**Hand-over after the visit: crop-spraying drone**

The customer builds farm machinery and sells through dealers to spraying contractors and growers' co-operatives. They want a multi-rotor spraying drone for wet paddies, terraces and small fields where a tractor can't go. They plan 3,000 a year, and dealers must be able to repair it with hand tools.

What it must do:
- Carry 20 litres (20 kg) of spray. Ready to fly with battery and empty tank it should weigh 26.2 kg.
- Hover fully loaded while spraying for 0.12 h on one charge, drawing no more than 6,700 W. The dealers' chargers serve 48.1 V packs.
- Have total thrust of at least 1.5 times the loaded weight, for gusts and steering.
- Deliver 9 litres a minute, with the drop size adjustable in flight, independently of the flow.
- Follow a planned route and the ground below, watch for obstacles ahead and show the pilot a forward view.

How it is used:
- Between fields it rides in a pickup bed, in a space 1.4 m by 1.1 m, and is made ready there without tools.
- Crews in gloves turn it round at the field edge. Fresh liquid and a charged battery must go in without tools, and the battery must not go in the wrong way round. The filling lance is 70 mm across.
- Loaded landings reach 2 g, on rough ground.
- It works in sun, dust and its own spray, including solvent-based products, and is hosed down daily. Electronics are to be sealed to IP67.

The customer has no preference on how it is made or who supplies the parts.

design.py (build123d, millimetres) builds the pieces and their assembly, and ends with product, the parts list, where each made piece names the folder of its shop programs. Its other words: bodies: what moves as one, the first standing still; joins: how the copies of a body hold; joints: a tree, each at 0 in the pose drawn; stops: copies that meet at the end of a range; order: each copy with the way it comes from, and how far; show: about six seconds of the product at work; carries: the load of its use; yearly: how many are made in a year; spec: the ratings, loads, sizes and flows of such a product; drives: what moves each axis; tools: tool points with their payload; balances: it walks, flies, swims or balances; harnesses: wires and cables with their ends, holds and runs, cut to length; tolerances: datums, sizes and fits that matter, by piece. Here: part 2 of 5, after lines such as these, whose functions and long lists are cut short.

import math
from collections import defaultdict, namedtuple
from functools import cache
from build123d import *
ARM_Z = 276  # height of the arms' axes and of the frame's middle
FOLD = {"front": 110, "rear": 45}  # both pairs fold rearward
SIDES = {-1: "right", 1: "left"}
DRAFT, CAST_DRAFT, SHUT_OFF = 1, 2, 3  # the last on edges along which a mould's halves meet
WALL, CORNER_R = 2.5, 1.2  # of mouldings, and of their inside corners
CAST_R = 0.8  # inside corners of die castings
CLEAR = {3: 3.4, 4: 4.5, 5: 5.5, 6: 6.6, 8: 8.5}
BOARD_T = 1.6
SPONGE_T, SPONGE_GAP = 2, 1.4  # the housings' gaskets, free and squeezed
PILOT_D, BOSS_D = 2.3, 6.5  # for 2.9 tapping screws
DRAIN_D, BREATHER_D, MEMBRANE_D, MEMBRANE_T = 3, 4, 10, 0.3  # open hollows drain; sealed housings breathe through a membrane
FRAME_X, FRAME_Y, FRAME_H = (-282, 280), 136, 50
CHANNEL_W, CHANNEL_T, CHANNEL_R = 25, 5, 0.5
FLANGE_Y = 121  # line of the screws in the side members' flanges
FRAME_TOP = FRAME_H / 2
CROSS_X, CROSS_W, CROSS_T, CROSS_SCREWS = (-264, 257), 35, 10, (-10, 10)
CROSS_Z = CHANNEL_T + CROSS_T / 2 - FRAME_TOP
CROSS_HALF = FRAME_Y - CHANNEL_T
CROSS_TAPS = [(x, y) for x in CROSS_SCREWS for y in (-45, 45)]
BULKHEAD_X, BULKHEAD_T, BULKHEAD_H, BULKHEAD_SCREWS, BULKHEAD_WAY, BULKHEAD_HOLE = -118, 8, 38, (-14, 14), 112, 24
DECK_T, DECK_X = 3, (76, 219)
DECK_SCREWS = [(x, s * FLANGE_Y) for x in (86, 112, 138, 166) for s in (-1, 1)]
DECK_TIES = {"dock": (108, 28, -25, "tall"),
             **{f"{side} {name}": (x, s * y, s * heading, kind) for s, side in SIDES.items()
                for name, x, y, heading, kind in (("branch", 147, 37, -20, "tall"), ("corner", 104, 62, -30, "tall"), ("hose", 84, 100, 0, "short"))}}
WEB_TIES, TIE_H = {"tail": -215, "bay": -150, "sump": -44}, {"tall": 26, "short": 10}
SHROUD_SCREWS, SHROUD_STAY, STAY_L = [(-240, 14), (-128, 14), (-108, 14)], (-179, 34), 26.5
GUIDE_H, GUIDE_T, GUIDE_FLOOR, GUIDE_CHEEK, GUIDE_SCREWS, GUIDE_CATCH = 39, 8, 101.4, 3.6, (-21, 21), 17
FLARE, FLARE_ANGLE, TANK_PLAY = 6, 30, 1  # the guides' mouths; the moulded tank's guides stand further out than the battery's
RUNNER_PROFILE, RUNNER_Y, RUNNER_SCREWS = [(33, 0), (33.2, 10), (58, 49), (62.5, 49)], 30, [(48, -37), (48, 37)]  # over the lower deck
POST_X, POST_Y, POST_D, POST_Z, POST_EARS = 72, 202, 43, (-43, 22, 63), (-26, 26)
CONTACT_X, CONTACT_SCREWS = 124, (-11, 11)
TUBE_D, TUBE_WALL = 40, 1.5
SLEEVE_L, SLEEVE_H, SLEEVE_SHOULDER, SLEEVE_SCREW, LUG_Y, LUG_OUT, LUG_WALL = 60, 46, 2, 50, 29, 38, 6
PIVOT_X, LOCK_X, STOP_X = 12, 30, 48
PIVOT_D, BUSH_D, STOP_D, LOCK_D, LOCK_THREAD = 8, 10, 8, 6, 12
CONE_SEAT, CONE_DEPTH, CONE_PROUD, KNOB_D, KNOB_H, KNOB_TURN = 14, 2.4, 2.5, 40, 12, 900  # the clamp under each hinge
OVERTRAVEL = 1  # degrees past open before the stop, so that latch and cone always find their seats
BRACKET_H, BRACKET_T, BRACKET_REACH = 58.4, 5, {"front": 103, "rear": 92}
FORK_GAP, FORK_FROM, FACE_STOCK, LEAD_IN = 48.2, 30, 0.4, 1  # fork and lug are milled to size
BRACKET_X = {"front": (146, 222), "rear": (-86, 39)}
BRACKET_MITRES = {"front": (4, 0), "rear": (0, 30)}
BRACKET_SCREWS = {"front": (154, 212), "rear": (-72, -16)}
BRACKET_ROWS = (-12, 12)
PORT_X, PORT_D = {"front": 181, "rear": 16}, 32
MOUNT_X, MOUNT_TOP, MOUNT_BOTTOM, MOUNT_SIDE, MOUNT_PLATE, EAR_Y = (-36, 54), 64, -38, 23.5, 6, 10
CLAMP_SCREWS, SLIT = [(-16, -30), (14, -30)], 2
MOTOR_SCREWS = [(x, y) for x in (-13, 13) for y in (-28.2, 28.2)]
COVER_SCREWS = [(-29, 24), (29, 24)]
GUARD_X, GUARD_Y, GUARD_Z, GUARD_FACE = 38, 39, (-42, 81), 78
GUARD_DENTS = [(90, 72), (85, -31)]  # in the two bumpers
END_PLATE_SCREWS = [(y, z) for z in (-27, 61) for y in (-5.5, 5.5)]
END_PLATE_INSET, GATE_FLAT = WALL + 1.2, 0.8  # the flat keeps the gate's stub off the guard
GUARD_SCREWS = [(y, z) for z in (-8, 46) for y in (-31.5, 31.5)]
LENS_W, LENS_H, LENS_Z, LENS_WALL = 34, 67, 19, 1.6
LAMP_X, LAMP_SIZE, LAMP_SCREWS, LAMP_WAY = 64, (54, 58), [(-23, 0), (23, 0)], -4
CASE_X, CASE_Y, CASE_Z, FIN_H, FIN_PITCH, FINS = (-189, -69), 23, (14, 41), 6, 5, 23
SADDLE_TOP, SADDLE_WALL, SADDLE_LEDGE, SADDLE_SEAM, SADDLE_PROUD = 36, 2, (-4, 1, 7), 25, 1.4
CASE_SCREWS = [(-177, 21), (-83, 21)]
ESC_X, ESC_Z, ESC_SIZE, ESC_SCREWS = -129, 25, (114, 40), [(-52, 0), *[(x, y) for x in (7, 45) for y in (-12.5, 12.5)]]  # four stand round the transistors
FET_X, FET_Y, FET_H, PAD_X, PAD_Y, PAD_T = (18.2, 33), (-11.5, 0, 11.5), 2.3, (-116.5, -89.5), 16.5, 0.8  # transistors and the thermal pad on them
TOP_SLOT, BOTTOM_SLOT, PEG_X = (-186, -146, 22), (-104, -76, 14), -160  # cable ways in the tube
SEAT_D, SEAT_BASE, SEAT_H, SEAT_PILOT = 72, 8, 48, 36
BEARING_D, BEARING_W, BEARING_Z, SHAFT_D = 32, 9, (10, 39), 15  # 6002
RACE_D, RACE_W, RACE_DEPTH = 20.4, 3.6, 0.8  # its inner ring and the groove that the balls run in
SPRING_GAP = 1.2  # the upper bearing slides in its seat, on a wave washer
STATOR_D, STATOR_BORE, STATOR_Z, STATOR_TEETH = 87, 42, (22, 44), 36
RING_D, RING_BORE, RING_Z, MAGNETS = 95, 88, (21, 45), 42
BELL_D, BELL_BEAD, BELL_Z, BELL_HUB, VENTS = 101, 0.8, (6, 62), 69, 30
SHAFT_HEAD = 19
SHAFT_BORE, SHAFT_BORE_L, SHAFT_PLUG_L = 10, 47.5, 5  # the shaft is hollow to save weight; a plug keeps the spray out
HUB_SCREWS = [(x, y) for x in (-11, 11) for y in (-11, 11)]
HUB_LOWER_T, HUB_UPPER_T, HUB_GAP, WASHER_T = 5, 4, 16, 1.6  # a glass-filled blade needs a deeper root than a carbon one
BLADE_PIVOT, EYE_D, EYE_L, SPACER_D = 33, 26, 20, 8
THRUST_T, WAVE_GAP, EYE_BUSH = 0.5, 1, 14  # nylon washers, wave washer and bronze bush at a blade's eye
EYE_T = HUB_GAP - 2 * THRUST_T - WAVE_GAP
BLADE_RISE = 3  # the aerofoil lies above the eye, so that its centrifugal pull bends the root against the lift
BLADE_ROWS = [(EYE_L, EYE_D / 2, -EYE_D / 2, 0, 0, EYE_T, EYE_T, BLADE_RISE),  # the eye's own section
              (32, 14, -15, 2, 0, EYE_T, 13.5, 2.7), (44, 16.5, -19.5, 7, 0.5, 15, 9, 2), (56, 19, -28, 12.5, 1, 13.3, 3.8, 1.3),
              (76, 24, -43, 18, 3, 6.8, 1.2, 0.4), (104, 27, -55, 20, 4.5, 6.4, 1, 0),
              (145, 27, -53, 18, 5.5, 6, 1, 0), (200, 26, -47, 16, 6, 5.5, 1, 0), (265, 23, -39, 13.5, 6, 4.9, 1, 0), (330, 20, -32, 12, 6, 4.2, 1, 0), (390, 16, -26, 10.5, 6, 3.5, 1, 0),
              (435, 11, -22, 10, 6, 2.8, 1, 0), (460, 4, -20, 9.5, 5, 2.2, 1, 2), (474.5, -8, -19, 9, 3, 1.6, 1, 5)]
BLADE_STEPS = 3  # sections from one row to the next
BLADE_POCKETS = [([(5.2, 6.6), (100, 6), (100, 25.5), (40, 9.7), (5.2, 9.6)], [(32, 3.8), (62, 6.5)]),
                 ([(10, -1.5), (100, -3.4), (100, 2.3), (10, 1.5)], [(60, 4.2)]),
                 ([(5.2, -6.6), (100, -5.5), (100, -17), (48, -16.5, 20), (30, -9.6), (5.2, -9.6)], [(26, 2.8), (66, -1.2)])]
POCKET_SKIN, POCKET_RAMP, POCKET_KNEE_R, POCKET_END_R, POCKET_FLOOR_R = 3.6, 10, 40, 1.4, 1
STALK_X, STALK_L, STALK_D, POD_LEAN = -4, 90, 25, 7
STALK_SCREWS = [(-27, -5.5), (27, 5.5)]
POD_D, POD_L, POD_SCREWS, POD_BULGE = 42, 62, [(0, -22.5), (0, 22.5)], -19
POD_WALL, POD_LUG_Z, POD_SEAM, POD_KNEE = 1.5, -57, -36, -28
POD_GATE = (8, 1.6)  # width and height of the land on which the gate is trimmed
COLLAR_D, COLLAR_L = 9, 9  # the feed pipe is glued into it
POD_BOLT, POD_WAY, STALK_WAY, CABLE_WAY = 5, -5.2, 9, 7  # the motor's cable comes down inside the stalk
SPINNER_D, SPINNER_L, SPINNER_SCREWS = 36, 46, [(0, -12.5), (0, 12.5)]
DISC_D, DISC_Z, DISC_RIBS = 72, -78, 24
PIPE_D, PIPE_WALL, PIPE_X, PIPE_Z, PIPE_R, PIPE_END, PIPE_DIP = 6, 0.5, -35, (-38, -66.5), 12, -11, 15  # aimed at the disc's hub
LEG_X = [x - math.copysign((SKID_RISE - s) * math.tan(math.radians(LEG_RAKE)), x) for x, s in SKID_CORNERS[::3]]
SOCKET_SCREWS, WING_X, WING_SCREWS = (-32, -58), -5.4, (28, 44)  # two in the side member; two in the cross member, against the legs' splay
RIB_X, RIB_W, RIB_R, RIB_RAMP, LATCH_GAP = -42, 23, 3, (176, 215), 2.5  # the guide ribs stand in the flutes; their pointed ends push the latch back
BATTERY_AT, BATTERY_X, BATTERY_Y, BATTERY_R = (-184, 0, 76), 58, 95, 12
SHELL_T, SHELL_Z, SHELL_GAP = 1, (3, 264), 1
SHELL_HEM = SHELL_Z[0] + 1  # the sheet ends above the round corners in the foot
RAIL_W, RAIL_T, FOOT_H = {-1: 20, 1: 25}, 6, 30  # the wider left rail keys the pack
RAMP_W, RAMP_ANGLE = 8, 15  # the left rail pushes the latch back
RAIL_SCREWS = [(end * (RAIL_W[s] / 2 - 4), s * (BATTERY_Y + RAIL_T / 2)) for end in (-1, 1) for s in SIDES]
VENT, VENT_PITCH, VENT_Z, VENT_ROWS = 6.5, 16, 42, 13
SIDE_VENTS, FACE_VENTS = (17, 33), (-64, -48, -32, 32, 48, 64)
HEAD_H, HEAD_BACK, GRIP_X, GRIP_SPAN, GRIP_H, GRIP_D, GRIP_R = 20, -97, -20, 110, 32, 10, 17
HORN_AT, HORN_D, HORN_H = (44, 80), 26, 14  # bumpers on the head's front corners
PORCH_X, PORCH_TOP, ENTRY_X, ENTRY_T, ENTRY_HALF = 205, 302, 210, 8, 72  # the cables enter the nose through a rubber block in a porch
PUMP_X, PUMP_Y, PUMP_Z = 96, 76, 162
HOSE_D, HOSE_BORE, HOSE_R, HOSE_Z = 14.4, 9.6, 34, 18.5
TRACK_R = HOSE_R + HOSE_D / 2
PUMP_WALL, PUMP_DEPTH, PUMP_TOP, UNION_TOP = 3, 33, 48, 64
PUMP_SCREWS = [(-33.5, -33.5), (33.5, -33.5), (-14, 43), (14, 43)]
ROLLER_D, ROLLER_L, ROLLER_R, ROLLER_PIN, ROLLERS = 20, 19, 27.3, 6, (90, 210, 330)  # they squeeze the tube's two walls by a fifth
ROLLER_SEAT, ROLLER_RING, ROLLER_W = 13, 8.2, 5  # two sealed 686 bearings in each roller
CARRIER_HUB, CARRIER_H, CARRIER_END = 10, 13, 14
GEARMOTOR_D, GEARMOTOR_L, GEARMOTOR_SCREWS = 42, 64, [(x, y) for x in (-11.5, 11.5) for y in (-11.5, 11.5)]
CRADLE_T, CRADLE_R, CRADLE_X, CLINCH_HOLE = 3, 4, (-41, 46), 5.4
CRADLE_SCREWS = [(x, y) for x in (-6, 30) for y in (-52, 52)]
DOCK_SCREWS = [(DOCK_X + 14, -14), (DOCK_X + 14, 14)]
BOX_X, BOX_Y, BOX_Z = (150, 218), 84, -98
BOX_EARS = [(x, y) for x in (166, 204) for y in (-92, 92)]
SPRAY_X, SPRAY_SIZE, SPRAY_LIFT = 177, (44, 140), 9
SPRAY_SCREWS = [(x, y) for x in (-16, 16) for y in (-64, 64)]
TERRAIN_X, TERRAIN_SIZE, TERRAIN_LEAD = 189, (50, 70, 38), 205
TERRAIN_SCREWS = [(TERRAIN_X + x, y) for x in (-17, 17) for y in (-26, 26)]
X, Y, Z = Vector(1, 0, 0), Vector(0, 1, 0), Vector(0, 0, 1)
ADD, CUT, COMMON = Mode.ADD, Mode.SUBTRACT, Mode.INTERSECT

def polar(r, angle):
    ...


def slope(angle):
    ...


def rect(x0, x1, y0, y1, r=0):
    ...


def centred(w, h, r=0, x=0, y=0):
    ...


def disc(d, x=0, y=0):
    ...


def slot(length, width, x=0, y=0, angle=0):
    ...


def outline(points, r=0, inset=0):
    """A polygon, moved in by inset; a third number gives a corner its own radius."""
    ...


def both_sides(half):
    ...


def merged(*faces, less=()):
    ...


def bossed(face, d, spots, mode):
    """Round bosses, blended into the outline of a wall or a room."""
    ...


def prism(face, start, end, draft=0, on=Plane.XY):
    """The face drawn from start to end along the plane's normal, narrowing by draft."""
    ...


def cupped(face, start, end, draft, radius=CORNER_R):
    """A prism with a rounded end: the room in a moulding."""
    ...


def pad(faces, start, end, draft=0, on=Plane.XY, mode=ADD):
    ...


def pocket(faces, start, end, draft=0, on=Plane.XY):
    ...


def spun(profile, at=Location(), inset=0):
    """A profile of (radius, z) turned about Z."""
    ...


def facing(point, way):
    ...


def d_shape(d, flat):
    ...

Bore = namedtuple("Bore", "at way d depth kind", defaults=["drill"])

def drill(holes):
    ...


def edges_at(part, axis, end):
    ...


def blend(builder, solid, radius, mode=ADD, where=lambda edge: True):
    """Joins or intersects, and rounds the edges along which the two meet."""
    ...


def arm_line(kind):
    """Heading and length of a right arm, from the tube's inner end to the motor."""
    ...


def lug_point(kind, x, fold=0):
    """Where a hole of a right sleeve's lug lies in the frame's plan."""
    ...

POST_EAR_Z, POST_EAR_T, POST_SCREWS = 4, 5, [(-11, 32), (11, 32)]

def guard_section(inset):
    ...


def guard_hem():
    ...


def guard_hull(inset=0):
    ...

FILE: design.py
def make_tip_guard():
    with BuildPart() as guard:
        add(guard_hull())
        add([guard_hull(WALL), guard_hem()], mode=CUT)
        pad([slot(BOSS_D + 2.4, BOSS_D, y + math.copysign(1.2, y), z) for y, z in GUARD_SCREWS], GUARD_FACE - WALL, MOUNT_X[1] + WALL, 0.6, Plane.YZ)
        add(guard_hull(), mode=COMMON)
        for x, z in GUARD_DENTS:
            pocket(slot(40, 6, 0, z), x, x - 1, 30, Plane.YZ)
        pad([disc(BOSS_D, y, LENS_Z + z) for y, z in LAMP_SCREWS], GUARD_FACE - 1, LAMP_X + BOARD_T, DRAFT, Plane.YZ)
        pocket([disc(PILOT_D + 0.1, y, LENS_Z + z) for y, z in LAMP_SCREWS], LAMP_X, GUARD_FACE - WALL, 0.6, Plane.YZ)
        pocket(slot(LENS_H + 0.4, LENS_W + 0.4, 0, LENS_Z, 90), GUARD_FACE + 2, GUARD_FACE - WALL - 1, DRAFT, Plane.YZ)
        pocket([disc(PILOT_D + 0.1, *p) for p in GUARD_SCREWS], MOUNT_X[1], MOUNT_X[1] + 16, 0.6, Plane.YZ)
    return guard.part


def make_end_plate():  # closes the arm and carries the tip guard
    with BuildPart() as plate:
        flat = rect(-GUARD_Y, GUARD_Y, GUARD_Z[0], GUARD_Z[0] + END_PLATE_INSET + GATE_FLAT)
        pad(merged(guard_section(END_PLATE_INSET), less=[flat]), MOUNT_X[1], MOUNT_X[1] + WALL, DRAFT, Plane.YZ)
        pocket([disc(8, 0, LAMP_WAY), *[disc(CLEAR[3], *p) for p in END_PLATE_SCREWS + GUARD_SCREWS]], MOUNT_X[1], LAMP_X, on=Plane.YZ)
    return plate.part


def lens_hull(inset=0):
    with BuildPart() as hull:
        pad(slot(LENS_H - 2 * inset, LENS_W - 2 * inset, angle=90), -1.5, 7 - inset, CAST_DRAFT)
        fillet(edges_at(hull, Axis.Z, -1), 4.2 - inset)
    return hull.part


def make_lamp_lens():
    with BuildPart() as lens:
        add(lens_hull())
        pad(slot(LENS_H + 4, LENS_W + 4.6, angle=90), -1.5, 0, CAST_DRAFT)
        add(lens_hull(LENS_WALL), mode=CUT)
    return lens.part


def case_hull():
    with BuildPart() as hull:
        pad(rect(*CASE_X, -CASE_Y, CASE_Y, 4), *CASE_Z, DRAFT)
    return hull.part


ESC_POSTS = [(ESC_X + x, y) for x, y in ESC_SCREWS]
CASE_HOLES = [*[Bore((x, s * CASE_Y, z), -s * Y, 3, 7, "tap") for x, z in CASE_SCREWS for s in (-1, 1)], *[Bore((x, y, ESC_Z), Z, 3, 6, "tap") for x, y in ESC_POSTS]]


def case_room(top=CASE_Z[1] - WALL):
    return prism(rect(CASE_X[0] + 2.2, CASE_X[1] - 2.2, 2.2 - CASE_Y, CASE_Y - 2.2, 3), CASE_Z[0], top, CAST_DRAFT)


def case_bosses():
    return [prism(centred(9, 5, 1.5, x, s * (CASE_Y - 3.6)), CASE_Z[1] - 1, CASE_Z[0] + 2, CAST_DRAFT) for x, _ in CASE_SCREWS for s in (-1, 1)]


def socket_notch():
    return prism(centred(28, 31, x=CASE_X[1]), CASE_Z[0], CASE_Z[1] - 5, 3)


def make_controller_case(drilled=True):
    (x0, x1), z1 = CASE_X, CASE_Z[1]
    with BuildPart() as case:
        add(case_hull())
        add([case_room(), socket_notch()], mode=CUT)
        add(case_bosses())
        pad([disc(7.4, *p) for p in ESC_POSTS], z1 - 1, ESC_Z, CAST_DRAFT)
        pad([rect(x - 3, x + 3, y, math.copysign(CASE_Y - 3, y)) for x, y in ESC_POSTS[-2:]], z1 - 1, ESC_Z + 0.5, CAST_DRAFT)  # webs to the bosses
        pad([centred(4.2, 2 * PAD_Y, 1.5, ESC_X + x + dx) for x in FET_X for dx in (-3.7, 3.7)], z1 - 1, ESC_Z + FET_H + PAD_T, CAST_DRAFT)  # ribs that draw heat from the pad
        pad([centred(2.2, 2 * CASE_Y - 3, x=ESC_X + (k - FINS // 2) * FIN_PITCH) for k in range(FINS)], z1, z1 + FIN_H, 4)
        pocket(disc(TUBE_D), x0 - 1, x1 + 1, on=Plane.YZ)
        if drilled:
            drill(CASE_HOLES)
    return case.part


def saddle_half(z):
    return CASE_Y + SADDLE_WALL + (SADDLE_SEAM - z) * slope(0.6)


def saddle_trough(r, side):
    return prism(merged(disc(2 * r), outline([(p[1], p[0], *p[2:]) for p in both_sides([*side, (-10, r - 5)])])), CASE_X[0] - 2, CASE_X[1] + 2, on=Plane.YZ)


def saddle_length():
    """Its ends lean in both ways from the ledge."""
    ends = rect(CASE_X[0] - 1, CASE_X[1] + 1, -40, 40)
    with BuildPart() as block:
        pad(ends, SADDLE_LEDGE[0], SADDLE_TOP, DRAFT)
        pad(ends, SADDLE_LEDGE[0], -30, SHUT_OFF)
    return block.part


def saddle_room():
    return saddle_trough(TUBE_D / 2, [(z, CASE_Y + (z - CASE_Z[0]) * slope(0.6), r) for z, r in ((SADDLE_TOP, 0), (-3, 2))])


SADDLE_HOLES = [Bore((x, s * (CASE_Y + 4), z), -s * Y, CLEAR[3], 6) for x, z in CASE_SCREWS for s in (-1, 1)]


def tube_slot(sizes):
    x0, x1, width = sizes
    return slot(x1 - x0, width, (x0 + x1) / 2)


def make_controller_saddle(drilled=True):
    low, edge, high = SADDLE_LEDGE
    (left, _), (right, _) = CASE_SCREWS
    with BuildPart() as saddle:
        add(saddle_length())
        add(saddle_trough(TUBE_D / 2 + SADDLE_WALL, [(z, saddle_half(z) + SADDLE_PROUD * (z <= edge)) for z in (SADDLE_TOP, high, edge, low)]), mode=COMMON)
        pad([centred(2.4, 2 * (saddle_half(edge) + SADDLE_PROUD - 0.2), x=x + dx) for x in (left, right) for dx in (-6, 6)], edge, SADDLE_TOP, 0.6)  # ribs beside the screws
        pad(centred(right - left - 12, 2 * saddle_half(edge) + 1, x=(left + right) / 2), edge, SADDLE_SEAM, 0.6)
        add(saddle_room(), mode=CUT)
        pad(disc(5, PEG_X), -TUBE_D / 2 - 0.5, -TUBE_D / 2 + TUBE_WALL, DRAFT)  # keys it to the tube
        pocket(tube_slot(BOTTOM_SLOT), -25, -12, DRAFT)
        if drilled:
            drill(SADDLE_HOLES)
    return saddle.part


# ======== Blades
def blade_rows():
    """Rows at close steps, on curves that leave the eye level and pass through the given rows without overshoot: the skin has no kink and no waves."""
    rates = [[(v - u) / (b[0] - a[0]) for u, v in zip(a, b)] for a, b in zip(BLADE_ROWS, BLADE_ROWS[1:])]
    level = [1] + [0] * (len(rates[0]) - 1)
    slopes = [level, *([2 * p * q / (p + q) if p * q > 0 else 0 for p, q in zip(a, b)] for a, b in zip(rates, rates[1:])), rates[-1]]
    rows = []
    for a, b, start, end in zip(BLADE_ROWS, BLADE_ROWS[1:], slopes, slopes[1:]):
        span = b[0] - a[0]
        for t in (k / BLADE_STEPS for k in range(BLADE_STEPS)):
            rows.append([u + (v - u) * t * t * (3 - 2 * t) + span * t * (1 - t) * (p * (1 - t) - q * t) for u, v, p, q in zip(a, b, start, end)])
    return [*rows, BLADE_ROWS[-1]]


def blade_point(row, t, side=0):
    """A point of a section at t from the leading edge (0) to the trailing edge (1); side 1 is the back, -1 the face, 0 the mean line.
    It is thickest at quarter chord: with its mass so far forward the blade does not flutter under 3,000 rpm."""
    x, lead, trail, pitch, camber, thick, edge, droop = row
    y = lead + (trail - lead) * t
    arch = camber / 100 * (lead - trail) * (4 * t * (1 - t) - 0.7)
    draft = abs(side) * edge * slope(DRAFT) * (t - 0.5)
    return Vector(x, y + draft, y * slope(pitch) + arch + BLADE_RISE - droop + side * (edge + (thick - edge) * 3.08 * t ** 0.5 * (1 - t) ** 1.5) / 2)


def blade_pockets():
    """The root is cored out from below. Lift stretches that side, so the pockets run out on ramps and leave no notch."""
    rooms = []
    for plan, knees in BLADE_POCKETS:
        x, z = knees[-1]
        walls = prism(outline(plan, POCKET_END_R), -EYE_T / 2 - 0.5, EYE_T / 2, DRAFT)
        profile = outline([(0, -EYE_T), (0, EYE_T / 2 - POCKET_SKIN), *[(*knee, POCKET_KNEE_R) for knee in knees], (x + (z + EYE_T) / slope(POCKET_RAMP), -EYE_T)])
        floor = prism(profile, -EYE_D, EYE_D, on=Plane.XZ)
        room = (walls & floor).solid()
        rooms.append(room.fillet(POCKET_FLOOR_R, new_edges(walls, floor, combined=room).filter_by(lambda edge: edge.center().Z > -EYE_T / 2)))
    return rooms


def make_blade_ccw():
    with BuildPart() as blade:
        eye = merged(disc(EYE_D), rect(0, EYE_L + 1, -EYE_D / 2, EYE_D / 2))
        for side in (1, -1):
            pad(eye, 0, side * EYE_T / 2, DRAFT)
        split(bisect_by=Plane.YZ.offset(EYE_L), keep=Keep.BOTTOM)
        sections = []
        for row in blade_rows():
            back, face = ([blade_point(row, (k / 8) ** 1.6, side) for k in range(9)] for side in (1, -1))
            curves = [Edge.make_spline(points, parameters=list(range(9))) for points in (back, face[::-1])]
            nose, tail = blade_point(row, 0), blade_point(row, 1)
            sections.append(Face(Wire([curves[0], Edge.make_line(back[-1], tail), Edge.make_line(tail, face[-1]), curves[1], Edge.make_line(face[0], nose), Edge.make_line(nose, back[0])])))
        loft(sections)
        pocket(disc(EYE_BUSH - 0.05), -EYE_T, EYE_T)
        add(blade_pockets(), mode=CUT)
    return blade.part

def make_blade_cw():
    with BuildPart() as blade:
        add(make_blade_ccw())
        mirror(about=Plane.XZ, mode=Mode.REPLACE)
    return blade.part


# ======== Atomizer
POD = Pos(0, 0, -STALK_L) * Rot(0, -POD_LEAN, 0)  # in the stalk's coordinates
STALK_HOLES = [Bore((POD * Pos(POD_BOLT, 0)).position, Plane(POD).z_dir, 6, 9),  # for an M5 insert
               Bore((-STALK_D / 2 - 1, 0, DRAIN_D - STALK_L), X, DRAIN_D, 4)]  # drain


def stalk_hull(inset=0):
    r = STALK_D / 2 - inset
    with BuildPart() as hull:
        add(spun([(0, 0), (23.5 - inset, 0), (23 - inset, -12, 8), (r + 1, -34, 20), (r, -STALK_L - 5), (0, -STALK_L - 5)]))
        pocket(disc(60), inset, -20, on=Plane(POD))
    return hull.part


def make_stalk(drilled=True):
    with BuildPart() as stalk:
        add(stalk_hull())
        pad(centred(66, 26, 8), 0, -3, DRAFT)
        add(stalk_hull(WALL), mode=CUT)
        pad(disc(12, POD_BOLT - 0.5), 2 - STALK_L, 8.5 - STALK_L, DRAFT)
        pocket([disc(4.6, POD_BOLT - 0.5), disc(CABLE_WAY, POD_WAY), *[disc(CLEAR[4], *p) for p in STALK_SCREWS]], 0, -STALK_L - 2)
        if drilled:
            drill(STALK_HOLES)
    return stalk.part


def pod_hull(inset=0):
    r, steeper = POD_D / 2, inset * 0.2  # the core needs more draft than the outside
    with BuildPart() as hull:
        add(spun([(0, -inset), (STALK_D / 2 - inset * 0.8, -inset, 1), (r - 0.7 - inset - steeper, POD_KNEE, 15), (r - inset, -POD_L), (0, -POD_L)]))
        if not inset:  # the band over the motor
            add(spun([(0, POD_SEAM), (r - 0.1, POD_SEAM), (r + 0.4, -POD_L), (0, -POD_L)]))
        add(spun([(0, -12 - inset), (7 - inset - steeper, -12 - inset, 3.5 - inset), (8 - inset, -POD_L), (0, -POD_L)], Pos(POD_BULGE, 0)))  # room for the leads
    return hull.part


def pod_lug():  # holds the feed pipe
    return slot(22, 11, PIPE_X + 5.5)


POD_HOLES = [*[Bore((*p, -POD_L), Z, 3, 7, "tap") for p in POD_SCREWS], Bore((PIPE_X, 0, POD_LUG_Z), Z, PIPE_D + 0.1, COLLAR_L + 1),
             *[Bore((x, 0, 0), -Z, d, POD_WALL + 1) for x, d in ((POD_BOLT, CLEAR[5]), (POD_WAY, CABLE_WAY))]]


def make_pod(drilled=True):  # the motor's heat sink, in the rotor's wash
    shelf = POD_LUG_Z + 3
    with BuildPart() as pod:
        add(pod_hull())
        pad([disc(BOSS_D + 0.5, *p) for p in POD_SCREWS], -POD_L, 11 - POD_L, CAST_DRAFT)
        pad(centred(2, POD_GATE[0], x=POD_D / 2 - 0.5), -POD_L, POD_GATE[1] - POD_L)
        blend(pod, prism(pod_lug(), POD_LUG_Z, shelf, CAST_DRAFT), CAST_R)
        pad(disc(COLLAR_D, PIPE_X), shelf, POD_LUG_Z + COLLAR_L, CAST_DRAFT)
        fillet(pod.edges().filter_by(GeomType.CIRCLE).sort_by_distance((PIPE_X + COLLAR_D / 2, 0, shelf))[0], CAST_R)
        pocket(disc(PIPE_D - 0.5, PIPE_X), POD_LUG_Z + COLLAR_L, POD_LUG_Z, 2 * CAST_DRAFT)
        add(pod_hull(POD_WALL), mode=CUT)
        if drilled:
            drill(POD_HOLES)
    return pod.part


def pod_cover_blank():
    return merged(disc(POD_D + 0.8), disc(16, POD_BULGE), *[disc(BOSS_D + 4.5, *p) for p in POD_SCREWS], less=[disc(8), *[disc(CLEAR[3], *p) for p in POD_SCREWS + SPINNER_SCREWS]])


def make_pod_cover():  # leads the motor's heat into the spray
    with BuildPart() as cover:
        pad(pod_cover_blank(), 0, WALL)
    return cover.part


def make_spray_disc():
    with BuildPart() as wheel:
        add(spun([(0, -2), (DISC_D / 2 - 3, -2), (DISC_D / 2 - 0.1, -1), (DISC_D / 2, 0), (5.2, 0), (5, 7), (0, 7)]))
        with PolarLocations(0, DISC_RIBS):
            pad(rect(17, DISC_D / 2 - 1, -0.6, 0.6), 0, 2, 3)
        pocket(d_shape(6.1, 2.55), 1, 7)
        pocket(disc(CLEAR[3]), -2, 1)
    return wheel.part


PIPE_PATH = [(PIPE_X, 0, PIPE_Z[0]), (PIPE_X, 0, PIPE_Z[1]), (PIPE_END, 0, PIPE_Z[1] - (PIPE_END - PIPE_X) * slope(PIPE_DIP))]


def make_feed_pipe():
    with BuildPart() as pipe:
        with BuildLine() as path:
            FilletPolyline(*PIPE_PATH, radius=PIPE_R)
        with BuildSketch(Plane(path.line @ 0, z_dir=path.line % 0)):
            Circle(PIPE_D / 2)
            Circle(PIPE_D / 2 - PIPE_WALL, mode=CUT)
        sweep()
    return pipe.part


# ======== Battery
def vent_heights(skip=0):
    return [VENT_Z + k * VENT_PITCH for k in range(skip, VENT_ROWS)]


SIDE_VENT_SPOTS = [(x, z) for k, x in enumerate(SIDE_VENTS) for z in vent_heights(2 * k)]
FACE_VENT_SPOTS = [(y, z) for y in FACE_VENTS for z in vent_heights(2 * (abs(y) > 40))]


def battery_plan(inset=0):
    return centred(2 * (BATTERY_X - inset), 2 * (BATTERY_Y - inset), BATTERY_R - inset)


def make_battery_shell():
    with BuildPart() as shell:
        pad(merged(battery_plan(), less=[battery_plan(SHELL_T), rect(-100, SHELL_GAP, -100, 100)]), SHELL_HEM, SHELL_Z[1])
        pocket([centred(VENT, VENT, 0, *p) for p in SIDE_VENT_SPOTS], -100, 100, on=Plane.XZ)
        pocket([centred(VENT, VENT, 0, *p) for p in FACE_VENT_SPOTS], BATTERY_X - 5, BATTERY_X + 5, on=Plane.YZ)
    return shell.part


def rail_holes(s):
    catch = Bore((0, RAIL_T / 2, SHELL_Z[1] - GUIDE_H + GUIDE_CATCH), -Y, LOCK_D + 1.5, RAIL_T + 1)
    return [Bore((x, 0, z), way, 3, 9, "tap") for x, y in RAIL_SCREWS if s * y > 0 for z, way in zip(SHELL_Z, (Z, -Z))] + [catch] * (s > 0)


RAMP = Plane((0, 0.5 - RAIL_T / 2, SHELL_Z[0]), x_dir=X, z_dir=Y.rotate(Axis.X, -RAMP_ANGLE))


def battery_rail(s):
    with BuildPart() as rail:
        pad(centred(RAIL_W[s], RAIL_T), *SHELL_Z)
        if s > 0:
            pocket(centred(RAMP_W, 60), 0, 2 * RAIL_T, on=RAMP)
        drill(rail_holes(s))
    return rail.part


def make_battery_rail():
    return battery_rail(-1)


def make_battery_lock_rail():
    return battery_rail(1)


def foot_room():
    return cupped(battery_plan(-0.55), FOOT_H, SHELL_Z[0], DRAFT)


def foot_gaps():
    """Only the corners of the foot's wall stand, as bumpers."""
    gaps = []
    for half, plane in ((BATTERY_X, Plane.XZ), (BATTERY_Y, Plane.YZ)):
        edge = [(SHELL_Z[0], half - 27, 0), (24, half - 25, 10), (FOOT_H + 1, half - 14, 0)]
        gaps.append(prism(outline([(u, z, r) for z, u, r in both_sides(edge)]), -140, 140, on=plane))
    return gaps


def make_battery_foot():
    floor = SHELL_Z[0]
    with BuildPart() as foot:
        pad(battery_plan(-2.9), FOOT_H, 0, DRAFT)
        fillet(edges_at(foot, Axis.Z, 0), 2)
        add([foot_room(), *foot_gaps()], mode=CUT)
        toes = [centred(RAIL_W[s], 2 * RAIL_T, 2, y=s * BATTERY_Y) for s in SIDES]
        pad(toes, floor, floor / 2)
        pad(toes, floor / 2, 0, FLARE_ANGLE)
        pocket(centred(RAMP_W + 0.6, 2 * RAIL_T, 1, y=BATTERY_Y + RAIL_T), 0, floor)  # lets the latch onto its ramp
        pocket([disc(CLEAR[3], *p) for p in RAIL_SCREWS], 0, floor)
    return foot.part


def head_plan(inset=0):
    return outline(both_sides([(HEAD_BACK, 44, 8), (-BATTERY_X, 44, 6), (-BATTERY_X, BATTERY_Y - 0.5), (BATTERY_X, BATTERY_Y - 0.5)]), BATTERY_R, inset)


def head_hull(inset=0):
    with BuildPart() as hull:
        pad(head_plan(inset), 0, HEAD_H - inset, CAST_DRAFT)
        fillet(edges_at(hull, Axis.Z, -1), 4 - inset)
        top = HEAD_H + HORN_H - inset
        for s in SIDES:
            add(spun([(0, 4), (HORN_D / 2 - inset, 4), (HORN_D / 2 - 1.5 - inset, top, 8 - inset), (0, top)], Pos(HORN_AT[0], s * HORN_AT[1])))
    return hull.part


GRIP_FEET = [(GRIP_X, s * GRIP_SPAN / 2) for s in (-1, 1)]
BUTTON_X, BUTTON_D = 25, 16


def make_battery_head():
    with BuildPart() as head:
        add(head_hull())
        pad(centred(44, 2 * (GUIDE_FLOOR + GUIDE_T + 1), 4), 0, 3, DRAFT)  # ears, which rest on the guides
        add(head_hull(WALL), mode=CUT)
        pad([centred(2 * BATTERY_X - 3, 1.8, y=y + dy) for _, y in GRIP_FEET for dy in (-7, 7)], HEAD_H - 2, 6, DRAFT)  # ribs under the handle
        pocket([disc(CLEAR[3], *p) for p in RAIL_SCREWS] + [disc(CLEAR[5], *p) for p in GRIP_FEET] + [disc(BUTTON_D + 0.6, BUTTON_X)], 0, HEAD_H)
    return head.part


GRIP_PATH = [(0, -GRIP_SPAN / 2, 0), (0, -GRIP_SPAN / 2, GRIP_H), (0, GRIP_SPAN / 2, GRIP_H), (0, GRIP_SPAN / 2, 0)]
GRIP_HOLES = [Bore(p, Z, 5, 10, "tap") for p in GRIP_PATH[::3]]


def make_battery_handle():
    with BuildPart() as handle:
        with BuildLine() as path:
            FilletPolyline(*GRIP_PATH, radius=GRIP_R)
        with BuildSketch(Plane(path.line @ 0, z_dir=path.line % 0)):
            Circle(GRIP_D / 2)
        sweep()
        drill(GRIP_HOLES)
    return handle.part


# ======== Frame
def side_member_holes(s):
    def web(x, z, d, kind="drill"):
        return Bore((x, s * FRAME_Y, z), -s * Y, d, CHANNEL_T + 2, kind)

    def flange(x, up, d):
        return Bore((x, s * FLANGE_Y, up * FRAME_TOP), -up * Z, d, CHANNEL_T + 2, "tap")

    holes = [web(x, z, CLEAR[6]) for xs in BRACKET_SCREWS.values() for x in xs for z in BRACKET_ROWS]
    holes += [web(x, 0, PORT_D) for x in PORT_X.values()]
    holes += [web(x + dx, CROSS_Z, 5, "sink") for x in CROSS_X for dx in CROSS_SCREWS] + [web(BULKHEAD_X, z, 4, "sink") for z in BULKHEAD_SCREWS]
    holes += [web(x, z, 4, "tap") for x, z in SHROUD_SCREWS + [(POST_X + dx, POST_EAR_Z) for dx in POST_EARS]] + [web(POST_X, 0, 14)]
    holes += [flange(x, up, 4) for x, _ in DECK_SCREWS[::2] for up in (-1, 1)]
    holes += [flange(x + dx, up, 4) for x, up in ((BATTERY_AT[0], 1), (RIB_X, -1)) for dx in GUIDE_SCREWS]
    holes += [flange(x + end * dx, -1, 5) for x, end in zip(LEG_X, (-1, 1)) for dx in SOCKET_SCREWS]
    if s < 0:
        holes += [web(CONTACT_X + dx, 0, 3, "tap") for dx in CONTACT_SCREWS] + [web(CONTACT_X, 0, 12)]
    else:
        holes += [web(x, 0, 3, "tap") for x in WEB_TIES.values()]
    return holes


def channel_section(s):
    with BuildSketch() as section:
        add(rect(s * (FRAME_Y - CHANNEL_W), s * FRAME_Y, -FRAME_TOP, FRAME_TOP))
        add(centred(2 * CROSS_HALF, FRAME_H - 2 * CHANNEL_T), mode=CUT)
        tips, _, heels = section.vertices().group_by(Axis.X)[::s]
        fillet(tips + heels, CHANNEL_R)
    return section.face()


def side_member(s):
    with BuildPart() as member:
        pad(channel_section(s), *FRAME_X, on=Plane.YZ)
        drill(side_member_holes(s))
    return member.part


def make_side_member_right():
    return side_member(-1)


def make_side_member_left():
    return side_member(1)


CROSS_HOLES = [*[Bore((CROSS_SCREWS[0], s * (FLANGE_Y - y), -CROSS_T / 2), Z, 5, CROSS_T + 2, "tap") for y in WING_SCREWS for s in SIDES],
               *[Bore((x, s * CROSS_HALF, 0), -s * Y, 5, 13, "tap") for x in CROSS_SCREWS for s in (-1, 1)], *[Bore((x, y, CROSS_T / 2), -Z, 4, CROSS_T + 2, "tap") for x, y in CROSS_TAPS]]


def cross_section():
    return merged(centred(CROSS_T, CROSS_W), less=[centred(6, 12, 2)])


def make_cross_member():
    with BuildPart() as member:
        pad(cross_section(), -CROSS_HALF, CROSS_HALF, on=Plane.ZX)
        drill(CROSS_HOLES)
    return member.part


BULKHEAD_HOLES = [*[Bore((0, s * CROSS_HALF, z), -s * Y, 4, 8.5, "tap") for z in BULKHEAD_SCREWS for s in (-1, 1)],
                  *[Bore((BULKHEAD_T / 2, y, 0), -X, BULKHEAD_HOLE, BULKHEAD_T + 1) for y in range(-BULKHEAD_WAY, BULKHEAD_WAY + 1, 32)]]


def make_bulkhead():  # keeps the rear arms' lift from twisting the side members
    with BuildPart() as bulkhead:
        Box(BULKHEAD_T, 2 * CROSS_HALF, BULKHEAD_H)
        drill(BULKHEAD_HOLES)
    return bulkhead.part


UPPER_DECK_HOLES = [Bore((x, y, DECK_T), -Z, 4, DECK_T + 2, "sink") for x, y in DECK_SCREWS]


def upper_deck_blank():
    x0, x1 = DECK_X[0], PORCH_X - 3
    return merged(outline(both_sides([(x0 + 46, 60), (x0, 88), (x0, FRAME_Y - 1), (x1, FRAME_Y - 1)]), 4), less=[rect(x0 + 62, x1 - 18, s * 8, s * 84, 10) for s in SIDES])


def make_upper_deck():
    with BuildPart() as deck:
        pad(upper_deck_blank(), 0, DECK_T)
        drill(UPPER_DECK_HOLES)
    return deck.part


CRADLE_POSTS = [(PUMP_X + x, y) for x, y in CRADLE_SCREWS]
LOWER_DECK_HOLES = [Bore((x, y, DECK_T), -Z, 3, DECK_T + 1, "tap") for x, y, *_ in DECK_TIES.values()]


def lower_deck_blank():
    x0, x1 = DECK_X
    holes = [disc(CLEAR[4], *p) for p in DECK_SCREWS + CRADLE_POSTS + DOCK_SCREWS + RUNNER_SCREWS + BOX_EARS] + [box_window()]
    holes += [slot(34, 18, PUMP_X + HOSE_R - 7, s * (PUMP_Y + HOSE_Z)) for s in (-1, 1)]
    return merged(outline(both_sides([(RUNNER_PROFILE[0][0] + 1, 46), (x0, 46), (x0, FRAME_Y - 1), (174, FRAME_Y - 1), (174, 101), (x1, 101)]), 4), less=holes)


def make_lower_deck():
    with BuildPart() as deck:
        pad(lower_deck_blank(), 0, DECK_T)
        drill(LOWER_DECK_HOLES)
    return deck.part


GROOVE_Y = GUIDE_FLOOR - FLANGE_Y


def groove_half(s):
    return RAIL_W[s] / 2 + 0.4


def guide_section(s):
    """For the battery's rail on side s, about the line of its screws, whose long holes set it to the tank's or battery's width; the groove looks toward -Y."""
    half, x, tip = groove_half(s), GUIDE_SCREWS[1], GROOVE_Y - GUIDE_CHEEK
    side = [(GROOVE_Y, half, 0.4), (tip, half, 1), (tip, half + FLARE + 0.5, 1), (GROOVE_Y + 6, x - 1, 3), (-7, x - 1, 1), (-5, x + 4.5, 2), (5.5, x + 4.5, 3), (5.5, x - 4.5, 3), (GROOVE_Y + GUIDE_T, x - 4.5, 2)]
    return merged(outline([(x, y, r) for y, x, r in both_sides(side)]), less=[slot(CLEAR[4] + 2 * TANK_PLAY, CLEAR[4], x, -TANK_PLAY / 2, 90) for x in GUIDE_SCREWS])


GUIDE_HOLES = {1: [Bore((0, GROOVE_Y + GUIDE_T, GUIDE_CATCH), -Y, LOCK_THREAD, GUIDE_T + 3, "tap")],
               -1: [Bore((BATTERY_AT[0] - SHROUD_STAY[0], GROOVE_Y + GUIDE_T, SHROUD_STAY[1] - FRAME_TOP), -Y, 4, GUIDE_T + 2, "tap")]}


def bay_guide(s):
    half = groove_half(s) + FLARE
    with BuildPart() as guide:
        pad(guide_section(s), 0, GUIDE_H)
        pocket([rect(-half, half, -60, GROOVE_Y + FLARE, FLARE + 1), rect(-40, 40, -60, GROOVE_Y)], GUIDE_H, GUIDE_H - (FLARE + 0.5) / slope(FLARE_ANGLE), FLARE_ANGLE)
        drill(GUIDE_HOLES[s])
    return guide.part


def make_bay_guide():
    return bay_guide(1)


def make_narrow_bay_guide():
    return bay_guide(-1)


def runner_hull(inset=0):
    (x0, _), *_, (x1, top) = RUNNER_PROFILE
    with BuildPart() as hull:
        pad(rect(0, x1 + 15, inset - RUNNER_Y, RUNNER_Y - inset), 0, top, DRAFT)
        side = outline([(x0 - 0.2, -10), (*RUNNER_PROFILE[1], 15), (*RUNNER_PROFILE[2], 5), (x1 + 20, top), (x1 + 20, -10)], inset=inset)
        blend(hull, prism(side, -50, 50, on=Plane.XZ), CORNER_R + WALL - inset, COMMON, lambda edge: abs(edge.center().Y) > WALL)
        split(bisect_by=Plane((x1 + inset, 0, 0), z_dir=-X.rotate(Axis.Y, -SHUT_OFF)))
    return hull.part


def make_tank_runner():  # leads the sump past the dock, and bears on it all the way down
    with BuildPart() as runner:
        add(runner_hull())
        for x, y in RUNNER_SCREWS:
            blend(runner, prism(centred(16, 24, 6, x, y - math.copysign(5, y)), 0, 3, DRAFT), CORNER_R)
        add(runner_hull(WALL), mode=CUT)
        pocket([disc(CLEAR[4], *p) for p in RUNNER_SCREWS], 0, 3)
    return runner.part


# ======== Arm hinges and tubes
def bracket_section(kind):
    half, gap = BRACKET_H / 2, FORK_GAP / 2 - FACE_STOCK
    return merged(rect(-FRAME_Y - BRACKET_REACH[kind], -FRAME_Y, -half, half, 1), less=[rect(-300, -FRAME_Y - BRACKET_T, -gap, gap, 2)])


def bracket_holes(kind):
    half = BRACKET_H / 2
    return [*[Bore(lug_point(kind, PIVOT_X) + Z * (s * half), -s * Z, PIVOT_D, depth, "seat") for s, depth in ((1, BRACKET_H + 2), (-1, BRACKET_T + 2))],
            *[Bore(lug_point(kind, LOCK_X) + Z * (s * half), -s * Z, LOCK_THREAD, BRACKET_T + 3, "tap") for s in (-1, 1)],
            *[Bore((x, -FRAME_Y, z), -Y, CLEAR[6], BRACKET_T + 1) for x in BRACKET_SCREWS[kind] for z in BRACKET_ROWS],
            Bore((PORT_X[kind], -FRAME_Y, 0), -Y, PORT_D, BRACKET_T + 1)]


STOP_SLOT = STOP_D + 0.2


def stop_arc(kind):
    """Start, middle and end of the slot whose ends the stop pin meets, open and folded."""
    spare = math.degrees((STOP_SLOT - STOP_D) / 2 / (STOP_X - PIVOT_X))
    return [lug_point(kind, STOP_X, a) for a in (spare - OVERTRAVEL, FOLD[kind] / 2, FOLD[kind] - spare)]


def bracket_ends(kind, y):
    """Where the two mitre cuts cross a line along the frame."""
    return [x + (y + FRAME_Y) * slope(mitre) for x, mitre in zip(BRACKET_X[kind], BRACKET_MITRES[kind])]


def hinge_bracket(kind):
    """Drawn for the right side; turned over, it serves the left."""
    tip, gap = -FRAME_Y - BRACKET_REACH[kind], FORK_GAP / 2
    with BuildPart() as bracket:
        pad(bracket_section(kind), *FRAME_X, on=Plane.YZ)
        near, far = ([(x, y) for x in bracket_ends(kind, y)] for y in (-FRAME_Y, tip))
        pad(outline(near + far[::-1]), -BRACKET_H, BRACKET_H, mode=COMMON)
        with BuildSketch():
            SlotArc(Edge.make_three_point_arc(*stop_arc(kind)), STOP_SLOT)
        extrude(amount=BRACKET_H, both=True, mode=CUT)
        pocket(outline(both_sides([(-FRAME_Y - FORK_FROM, gap), (tip + LEAD_IN, gap), (tip, gap + LEAD_IN)])), *FRAME_X, on=Plane.YZ)
        for s in (-1, 1):  # seats for the lock's cone, open and folded
            add([spun([(0, 0), (CONE_SEAT / 2, 0), (0, CONE_SEAT / 2)], facing(lug_point(kind, STOP_X, fold) + Z * (s * BRACKET_H / 2), -s * Z)) for fold in (0, FOLD[kind])], mode=CUT)
        drill(bracket_holes(kind))
    return bracket.part


def make_front_hinge_bracket():
    return hinge_bracket("front")


def make_rear_hinge_bracket():
    return hinge_bracket("rear")


def sleeve_section():
    """As extruded, with stock in the bore and on the lug's faces."""
    half = SLEEVE_H / 2
    lug = outline(both_sides([(0, half + FACE_STOCK), (LUG_OUT, half + FACE_STOCK, 1.5)]))
    void = merged(rect(14, LUG_OUT - 3, LUG_WALL - half, half - LUG_WALL, 1), less=[disc(SLEEVE_H), rect(0, 18, -half, half)])
    return merged(disc(SLEEVE_H), lug, less=[disc(TUBE_D - 2), void])


def catch_point(fold):
    """Where the latch meets the sleeve of an arm folded so far."""
    return Vector(PIVOT_X, LUG_Y) + Vector(polar(LOCK_X - PIVOT_X, -fold))


SLEEVE_BORE = [(TUBE_D / 2 + 0.1 + LEAD_IN / 2, SLEEVE_L), (TUBE_D / 2 + 0.1, SLEEVE_L - LEAD_IN), (TUBE_D / 2 + 0.1, SLEEVE_SHOULDER)]  # with 0.1 for the glue
SLEEVE_HOLES = [*[Bore((x, LUG_Y, s * SLEEVE_H / 2), -s * Z, BUSH_D, LUG_WALL + 1, "seat") for x in (PIVOT_X, STOP_X) for s in (-1, 1)],
                *[Bore(catch_point(fold) + Z * (s * SLEEVE_H / 2), -s * Z, LOCK_D + 0.2, 4.3 if fold else LUG_WALL + 1) for fold in (0, *FOLD.values()) for s in (-1, 1)],
                Bore((SLEEVE_SCREW, -SLEEVE_H / 2, 0), Y, 3, 5, "tap"), Bore((STOP_X, LUG_OUT, 0), -Y, 4, 5, "tap")]


def make_root_sleeve():
    with BuildPart() as sleeve:
        pad(sleeve_section(), 0, SLEEVE_L, on=Plane.YZ)
        for s in (-1, 1):
            pocket(rect(0, SLEEVE_L, 0, LUG_OUT), s * SLEEVE_H / 2, s * SLEEVE_H)
        add(spun([(0, SLEEVE_L), *SLEEVE_BORE, (0, SLEEVE_SHOULDER)], Plane.YZ.location), mode=CUT)
        drill(SLEEVE_HOLES)
    return sleeve.part


KNOB_Z = -BRACKET_H / 2 - CONE_PROUD
STOP_END, STOP_THREAD, STOP_HEAD = KNOB_Z - KNOB_H - 1, 16, (18, 2.5)
STOP_HOLE = Bore((0, STOP_D / 2, 0), -Y, 4.8, STOP_D + 1)  # a screw in the sleeve keeps the pin from turning


def stop_profile():
    r, top = STOP_D / 2 - 0.02, BRACKET_H / 2  # with room for its coat
    return [(r - LEAD_IN, STOP_END), (r, STOP_END + LEAD_IN), (r, top), (STOP_HEAD[0] / 2, top), (STOP_HEAD[0] / 2, top + STOP_HEAD[1])]


def make_stop_pin():  # with its knob it pinches the fork onto the lug: 2 kN at 3 N m
    profile = stop_profile()
    with BuildPart() as pin:
        add(spun([(0, STOP_END), *profile, (0, profile[-1][1])]))
        drill([STOP_HOLE])
    return pin.part


CONE_BORE, CONE_PROFILE = STOP_D + 0.05, [(CONE_SEAT / 2 - CONE_DEPTH, CONE_DEPTH), (CONE_SEAT / 2 + 0.5, -0.5), (CONE_SEAT / 2 + 0.5, -CONE_PROUD)]


def make_lock_cone():
    with BuildPart() as cone:
        add(spun([(CONE_BORE / 2, CONE_DEPTH), *CONE_PROFILE, (CONE_BORE / 2, -CONE_PROUD)]))
    return cone.part


def tube_holes(kind):
    return [*[Bore((x, -TUBE_D / 2, 0), Y, 3.2, TUBE_D + 1) for x in (0, SLEEVE_SCREW - arm_line(kind)[1])], Bore((PEG_X, 0, -TUBE_D / 2), Z, 5.1, 4),
            *[Bore((STALK_X, 0, -TUBE_D / 2), Z, STALK_WAY + 1, 4)] * (kind == "rear")]


def arm_tube(kind):
    with BuildPart() as tube:
        pad(merged(disc(TUBE_D), less=[disc(TUBE_D - 2 * TUBE_WALL)]), SLEEVE_SHOULDER - arm_line(kind)[1], MOUNT_X[1], on=Plane.YZ)
        pocket(tube_slot(TOP_SLOT), 0, TUBE_D)
        if kind == "rear":
            pocket(tube_slot(BOTTOM_SLOT), 0, -TUBE_D)
        drill(tube_holes(kind))
    return tube.part


def make_front_arm_tube():
    return arm_tube("front")


def make_rear_arm_tube():
    return arm_tube("rear")


def mount_section():
    """As extruded; the clamp's slit is sawn afterwards."""
    under = MOUNT_TOP - MOUNT_PLATE
    void = merged(rect(3 - MOUNT_SIDE, MOUNT_SIDE - 3, 16, under, 1.5), less=[disc(2 * MOUNT_SIDE)])
    return merged(disc(2 * MOUNT_SIDE), rect(-MOUNT_SIDE, MOUNT_SIDE, 0, under), rect(-34, 34, under, MOUNT_TOP, 1), rect(-EAR_Y, EAR_Y, MOUNT_BOTTOM, -18, 1),
                  less=[disc(TUBE_D + 0.1), void])


MOUNT_HOLES = [*[Bore((x, -MOUNT_SIDE, 41), Y, 22, 2 * MOUNT_SIDE + 1) for x in (-17, 9, 35)], Bore((STALK_X, 0, MOUNT_BOTTOM), Z, STALK_WAY, 19),
               Bore((0, 0, MOUNT_TOP), -Z, SEAT_PILOT, MOUNT_PLATE + 1), *[Bore((x, y, MOUNT_TOP), -Z, CLEAR[5], MOUNT_PLATE + 1) for x, y in MOTOR_SCREWS],
               *[Bore((x, -EAR_Y, z), Y, CLEAR[5], EAR_Y) for x, z in CLAMP_SCREWS], *[Bore((x, EAR_Y, z), -Y, 5, EAR_Y + 3, "tap") for x, z in CLAMP_SCREWS],
               *[Bore((x, s * MOUNT_SIDE, z), -s * Y, 3, 5, "tap") for x, z in COVER_SCREWS for s in (-1, 1)], Bore((0, -MOUNT_SIDE, 0), Y, 3, 5.5, "tap"),
               *[Bore((MOUNT_X[1], y, z), -X, 3, 8, "tap") for y, z in END_PLATE_SCREWS], *[Bore((STALK_X + x, y, MOUNT_BOTTOM), Z, 4, 9, "tap") for x, y in STALK_SCREWS]]


def make_motor_mount():  # extruded
    with BuildPart() as mount:
        pad(mount_section(), *MOUNT_X, on=Plane.YZ)
        pocket(rect(-SLIT / 2, SLIT / 2, MOUNT_BOTTOM, 0), *MOUNT_X, on=Plane.YZ)
        pocket(disc(TUBE_D + 2 * LEAD_IN), MOUNT_X[0], MOUNT_X[0] + 2 * LEAD_IN, 45, Plane.YZ)
        drill(MOUNT_HOLES)
    return mount.part


# ======== Motor and hub
def seat_profiles():
    """Outside and bore of the stator seat as (radius, z), from the pilot up."""
    pilot, seat, bearing, (low, high) = SEAT_PILOT / 2 - 0.05, STATOR_BORE / 2 - 0.02, BEARING_D / 2 - 0.01, BEARING_Z
    outside = [(pilot - 0.5, -3), (pilot, -2.5), (pilot, 0), (SEAT_D / 2, 0), (SEAT_D / 2, SEAT_BASE), (seat + 2, SEAT_BASE), (seat + 2, STATOR_Z[0]), (seat, STATOR_Z[0]),
               (seat, SEAT_H - 1), (seat - 1, SEAT_H)]
    inside = [(bearing + 0.5, -3), (bearing, -2.5), (bearing, low + BEARING_W), (bearing - 2, low + BEARING_W), (bearing - 2, high - SPRING_GAP),
              (bearing + 0.02, high - SPRING_GAP), (bearing + 0.02, SEAT_H - 0.5), (bearing + 0.5, SEAT_H)]
    return outside, inside


SEAT_HOLES = [Bore((x, y, 0), Z, 5, SEAT_BASE + 2, "tap") for x, y in MOTOR_SCREWS]


def make_stator_seat():
    outside, inside = seat_profiles()
    with BuildPart() as seat:
        add(spun(outside + inside[::-1]))
        drill(SEAT_HOLES)
    return seat.part

def shaft_profile():
    """Its head carries the lift; it is pressed into the bell, and slides into the bearings with retaining compound."""
    r, foot = SHAFT_D / 2, BEARING_Z[0] + 0.5
    return [(r - 0.5, foot), (r - 0.01, foot + 0.5), (r - 0.01, SEAT_H), (r + 0.02, SEAT_H + 1), (r + 0.02, BELL_HUB), (SHAFT_HEAD / 2 - 0.02, BELL_HUB), (SHAFT_HEAD / 2 - 0.02, BELL_HUB + 4)]


SHAFT_HOLE = Bore((0, 0, shaft_profile()[0][1]), Z, 6, 12, "tap")
SHAFT_HOLLOW = Bore((0, 0, shaft_profile()[-1][1]), -Z, SHAFT_BORE, SHAFT_BORE_L)


def raceway(play=0):
    r, middle = RACE_D / 2 + play, BEARING_W / 2
    return [(u, middle + z) for u, z in both_sides([(r, -middle), (r, play - RACE_W / 2), (r - RACE_DEPTH, play + RACE_DEPTH - RACE_W / 2)])]


def make_bearing_outer_ring():  # with its balls and seals
    with BuildPart() as part:
        add(spun([*raceway(0.04), (BEARING_D / 2, BEARING_W), (BEARING_D / 2, 0)]))
    return part.part


def make_bearing_inner_ring():
    with BuildPart() as part:
        add(spun([*raceway(), (SHAFT_D / 2, BEARING_W), (SHAFT_D / 2, 0)]))
    return part.part


def make_motor_shaft():
    profile = shaft_profile()
    with BuildPart() as shaft:
        add(spun([(0, profile[0][1]), *profile, (0, profile[-1][1])]))
        drill([SHAFT_HOLE, SHAFT_HOLLOW])
    return shaft.part


def bell_room():
    z0, z1 = BELL_Z
    return spun([(0, z0), (RING_D / 2 - 0.3, z0), (RING_D / 2 - 1.2, z1 - 7), (RING_D / 2 - 5, z1 - 3), (0, z1 - 3)])


def bell_pin():
    return prism(disc(SHAFT_D - 1.4), SEAT_H, BELL_HUB, CAST_DRAFT)


def make_motor_bell(machined=True):
    (z0, z1), r = BELL_Z, BELL_D / 2
    with BuildPart() as bell:
        add(spun([(0, z0), (r + BELL_BEAD, z0), (r + BELL_BEAD - 0.1, z0 + 3), (r, z0 + 4), (r - 0.7, z1 - 6, 2), (r - 6, z1, 2), (0, z1)]))
        add(bell_room(), mode=CUT)
        pad(disc(21), z1 - 3, SEAT_H, 3)
        pad([disc(25), *[disc(10, *p) for p in HUB_SCREWS]], z1, BELL_HUB, 3)
        add(bell_pin(), mode=CUT)
        with PolarLocations(r - 5.6, VENTS):
            pocket(centred(6, 4.6, 1.2).rotate(Axis.Z, 20), z1 + 1, z1 - 9, 3)
        if machined:
            pocket(disc(RING_D + 0.06), z0, RING_Z[1])
            pocket(disc(SHAFT_D), SEAT_H, BELL_HUB)
            drill(BELL_HOLES)
    return bell.part


BELL_HOLES = [Bore((x, y, BELL_HUB), -Z, 4, 12, "tap") for x, y in HUB_SCREWS]


def hub_blank():
    return outline(both_sides([(-BLADE_PIVOT - 12, 11, 10), (-14, 19, 12), (14, 19, 12), (BLADE_PIVOT + 12, 11, 10)]))


def hub_holes(t):
    pivots = (6, t + 2, "tap") if t == HUB_LOWER_T else (PIVOT_D, t + 2, "ream")
    return [Bore((0, 0, t), -Z, SHAFT_HEAD, t + 2, "ream"), *[Bore((x, y, t), -Z, CLEAR[4], t + 1) for x, y in HUB_SCREWS], *[Bore((s * BLADE_PIVOT, 0, t), -Z, *pivots) for s in (-1, 1)]]


def hub_plate(t):
    with BuildPart() as plate:
        pad(hub_blank(), 0, t)
        drill(hub_holes(t))
    return plate.part


def make_lower_hub_plate():
    return hub_plate(HUB_LOWER_T)


def make_upper_hub_plate():
    return hub_plate(HUB_UPPER_T)


# ======== Pumps and spray box
CRADLE_DROP = ARM_Z - FRAME_TOP - DECK_T - PUMP_Z
CRADLE_LEG = CRADLE_DROP + 42
CRADLE_HOLES = [*[Bore((x, y, 0), -Z, CLINCH_HOLE, CRADLE_T + 1) for x, y in CRADLE_SCREWS + [(x - PUMP_X, y) for x, y in DOCK_SCREWS]],
                *[Bore((x, s * PUMP_Y, z - CRADLE_DROP), -s * Y, CLINCH_HOLE, CRADLE_T + 1) for x, z in PUMP_SCREWS for s in (-1, 1)]]


def make_pump_cradle():
    outer = [(-PUMP_Y, -CRADLE_LEG - 9), (-PUMP_Y, 0, CRADLE_R + CRADLE_T), (PUMP_Y, 0, CRADLE_R + CRADLE_T), (PUMP_Y, -CRADLE_LEG - 9)]
    with BuildPart() as cradle:
        pad(merged(outline(outer), less=[outline(outer, inset=CRADLE_T)]), *CRADLE_X, on=Plane.YZ)
        pad(rect(*CRADLE_X, -CRADLE_LEG, 20, 4), -100, 100, on=Plane.XZ, mode=COMMON)
        pocket(disc(GEARMOTOR_D + 2, 0, -CRADLE_DROP), -100, 100, on=Plane.XZ)
        drill(CRADLE_HOLES)
    return cradle.part


def pump_plan(inset=0, corner=4):
    r = TRACK_R + PUMP_WALL + 0.15 - inset
    return merged(disc(2 * r), outline([(-r, 0), (r, 0), (r, PUMP_TOP - inset, corner - inset), (-r, PUMP_TOP - inset, corner - inset)]))


def union_notches():
    low, high, half = HOSE_Z - 5.6, PUMP_DEPTH + 1, 5.35
    notch = [(low, half, 5.4), (high, half + (high - low) * slope(SHUT_OFF), 0)]
    return [prism(outline([(s * HOSE_R + x, z, r) for z, x, r in both_sides(notch)]), 4 - PUMP_TOP, -PUMP_TOP - 2, on=Plane.XZ) for s in (-1, 1)]


def make_pump_housing():
    with BuildPart() as housing:
        pad(bossed(pump_plan(), 9.6, PUMP_SCREWS[:2], ADD), PUMP_DEPTH, 0, 0.6)
        add(cupped(bossed(pump_plan(PUMP_WALL, 5), 8.4, PUMP_SCREWS[2:], CUT), PUMP_DEPTH, PUMP_WALL, 0.6), mode=CUT)
        pocket(bossed(pump_plan(PUMP_WALL), 8.4, PUMP_SCREWS[2:], CUT), PUMP_DEPTH, HOSE_Z - HOSE_D / 2, 0.6)  # tighter corners pass the unions' collars
        pocket([disc(5, *p) for p in PUMP_SCREWS], PUMP_DEPTH, 0, 0.6)
        pocket([disc(22.1), *[disc(CLEAR[3], *p) for p in GEARMOTOR_SCREWS]], 0, PUMP_WALL)
        add(union_notches(), mode=CUT)
    return housing.part


def make_pump_cover():
    with BuildPart() as cover:
        pad([pump_plan(), *[disc(9.6, *p) for p in PUMP_SCREWS[:2]]], 0, PUMP_WALL, CAST_DRAFT)
        pad([centred(56, 1.8, y=y) for y in range(-24, 25, 8)], PUMP_WALL, PUMP_WALL + 2, 3)  # stiffening ribs
        pad([centred(11.6, 2.4, 0, s * HOSE_R, PUMP_TOP - 1.6) for s in (-1, 1)], 0, HOSE_Z + 5.6 - PUMP_DEPTH, DRAFT)  # tongues that keep the unions in
        pocket([disc(CLEAR[4], *p) for p in PUMP_SCREWS], 0, PUMP_WALL)
        pocket([disc(7.4, *p) for p in PUMP_SCREWS], PUMP_WALL, PUMP_WALL - 1, CAST_DRAFT)
    return cover.part


def make_roller_carrier():  # one of two halves, hub to hub
    with BuildPart() as carrier:
        pad(disc(2 * ROLLER_R + 13), CARRIER_HUB, CARRIER_H, CAST_DRAFT)
        pad(disc(15), CARRIER_HUB, 0, DRAFT)
        pad([disc(15), *[disc(10, *polar(ROLLER_R, a)) for a in ROLLERS]], CARRIER_H, CARRIER_END, CAST_DRAFT)
        pad([disc(ROLLER_RING, *polar(ROLLER_R, a)) for a in ROLLERS], CARRIER_HUB, ROLLER_L / 2)  # they touch the inner rings only
        pocket(d_shape(8.15, 3.08), 0, CARRIER_END)
        pocket([disc(ROLLER_PIN + 0.1, *polar(ROLLER_R, a)) for a in ROLLERS], 0, CARRIER_H + 0.1)  # blind, so that the pins are captive
        pocket(disc(9), 0, CARRIER_HUB - 3, DRAFT)
    return carrier.part


ROLLER_BORE = [(ROLLER_SEAT / 2 + 0.3, 0), (ROLLER_SEAT / 2 - 0.04, -0.4), (ROLLER_SEAT / 2 - 0.04, -ROLLER_W), (ROLLER_SEAT / 2 - 1, -ROLLER_W)]  # from either end


def make_pump_roller():
    with BuildPart() as roller:
        add(spun(both_sides([(r, ROLLER_L / 2 + z) for r, z in [(ROLLER_D / 2, 0), *ROLLER_BORE]])))
    return roller.part


BOX_TOP = -FRAME_TOP - DECK_T
SPRAY_POSTS = [(SPRAY_X + x, y) for x, y in SPRAY_SCREWS]
BOX_RIM = BOX_TOP - SPONGE_GAP
PUMP_LEAD_Y, PUMP_LEAD_Z, NOTCH_W, NOTCH_H = 22, BOX_RIM - 8, 19, 15


def box_hull(inset=0):
    with BuildPart() as hull:
        pad(rect(BOX_X[0] + inset, BOX_X[1] - inset, inset - BOX_Y, BOX_Y - inset, 10 - inset), BOX_RIM, BOX_Z + inset, DRAFT)
        fillet(edges_at(hull, Axis.Z, 0), 5 - inset)
    return hull.part


def box_notches():  # for the pumps' leads
    return [prism(centred(12, NOTCH_W, 0, BOX_X[0], s * PUMP_LEAD_Y), BOX_RIM, BOX_RIM - NOTCH_H, 3) for s in (-1, 1)]


def radar_holes(d):
    return [slot(12, 6, TERRAIN_LEAD, 0, 90), *[disc(d, *p) for p in TERRAIN_SCREWS]]
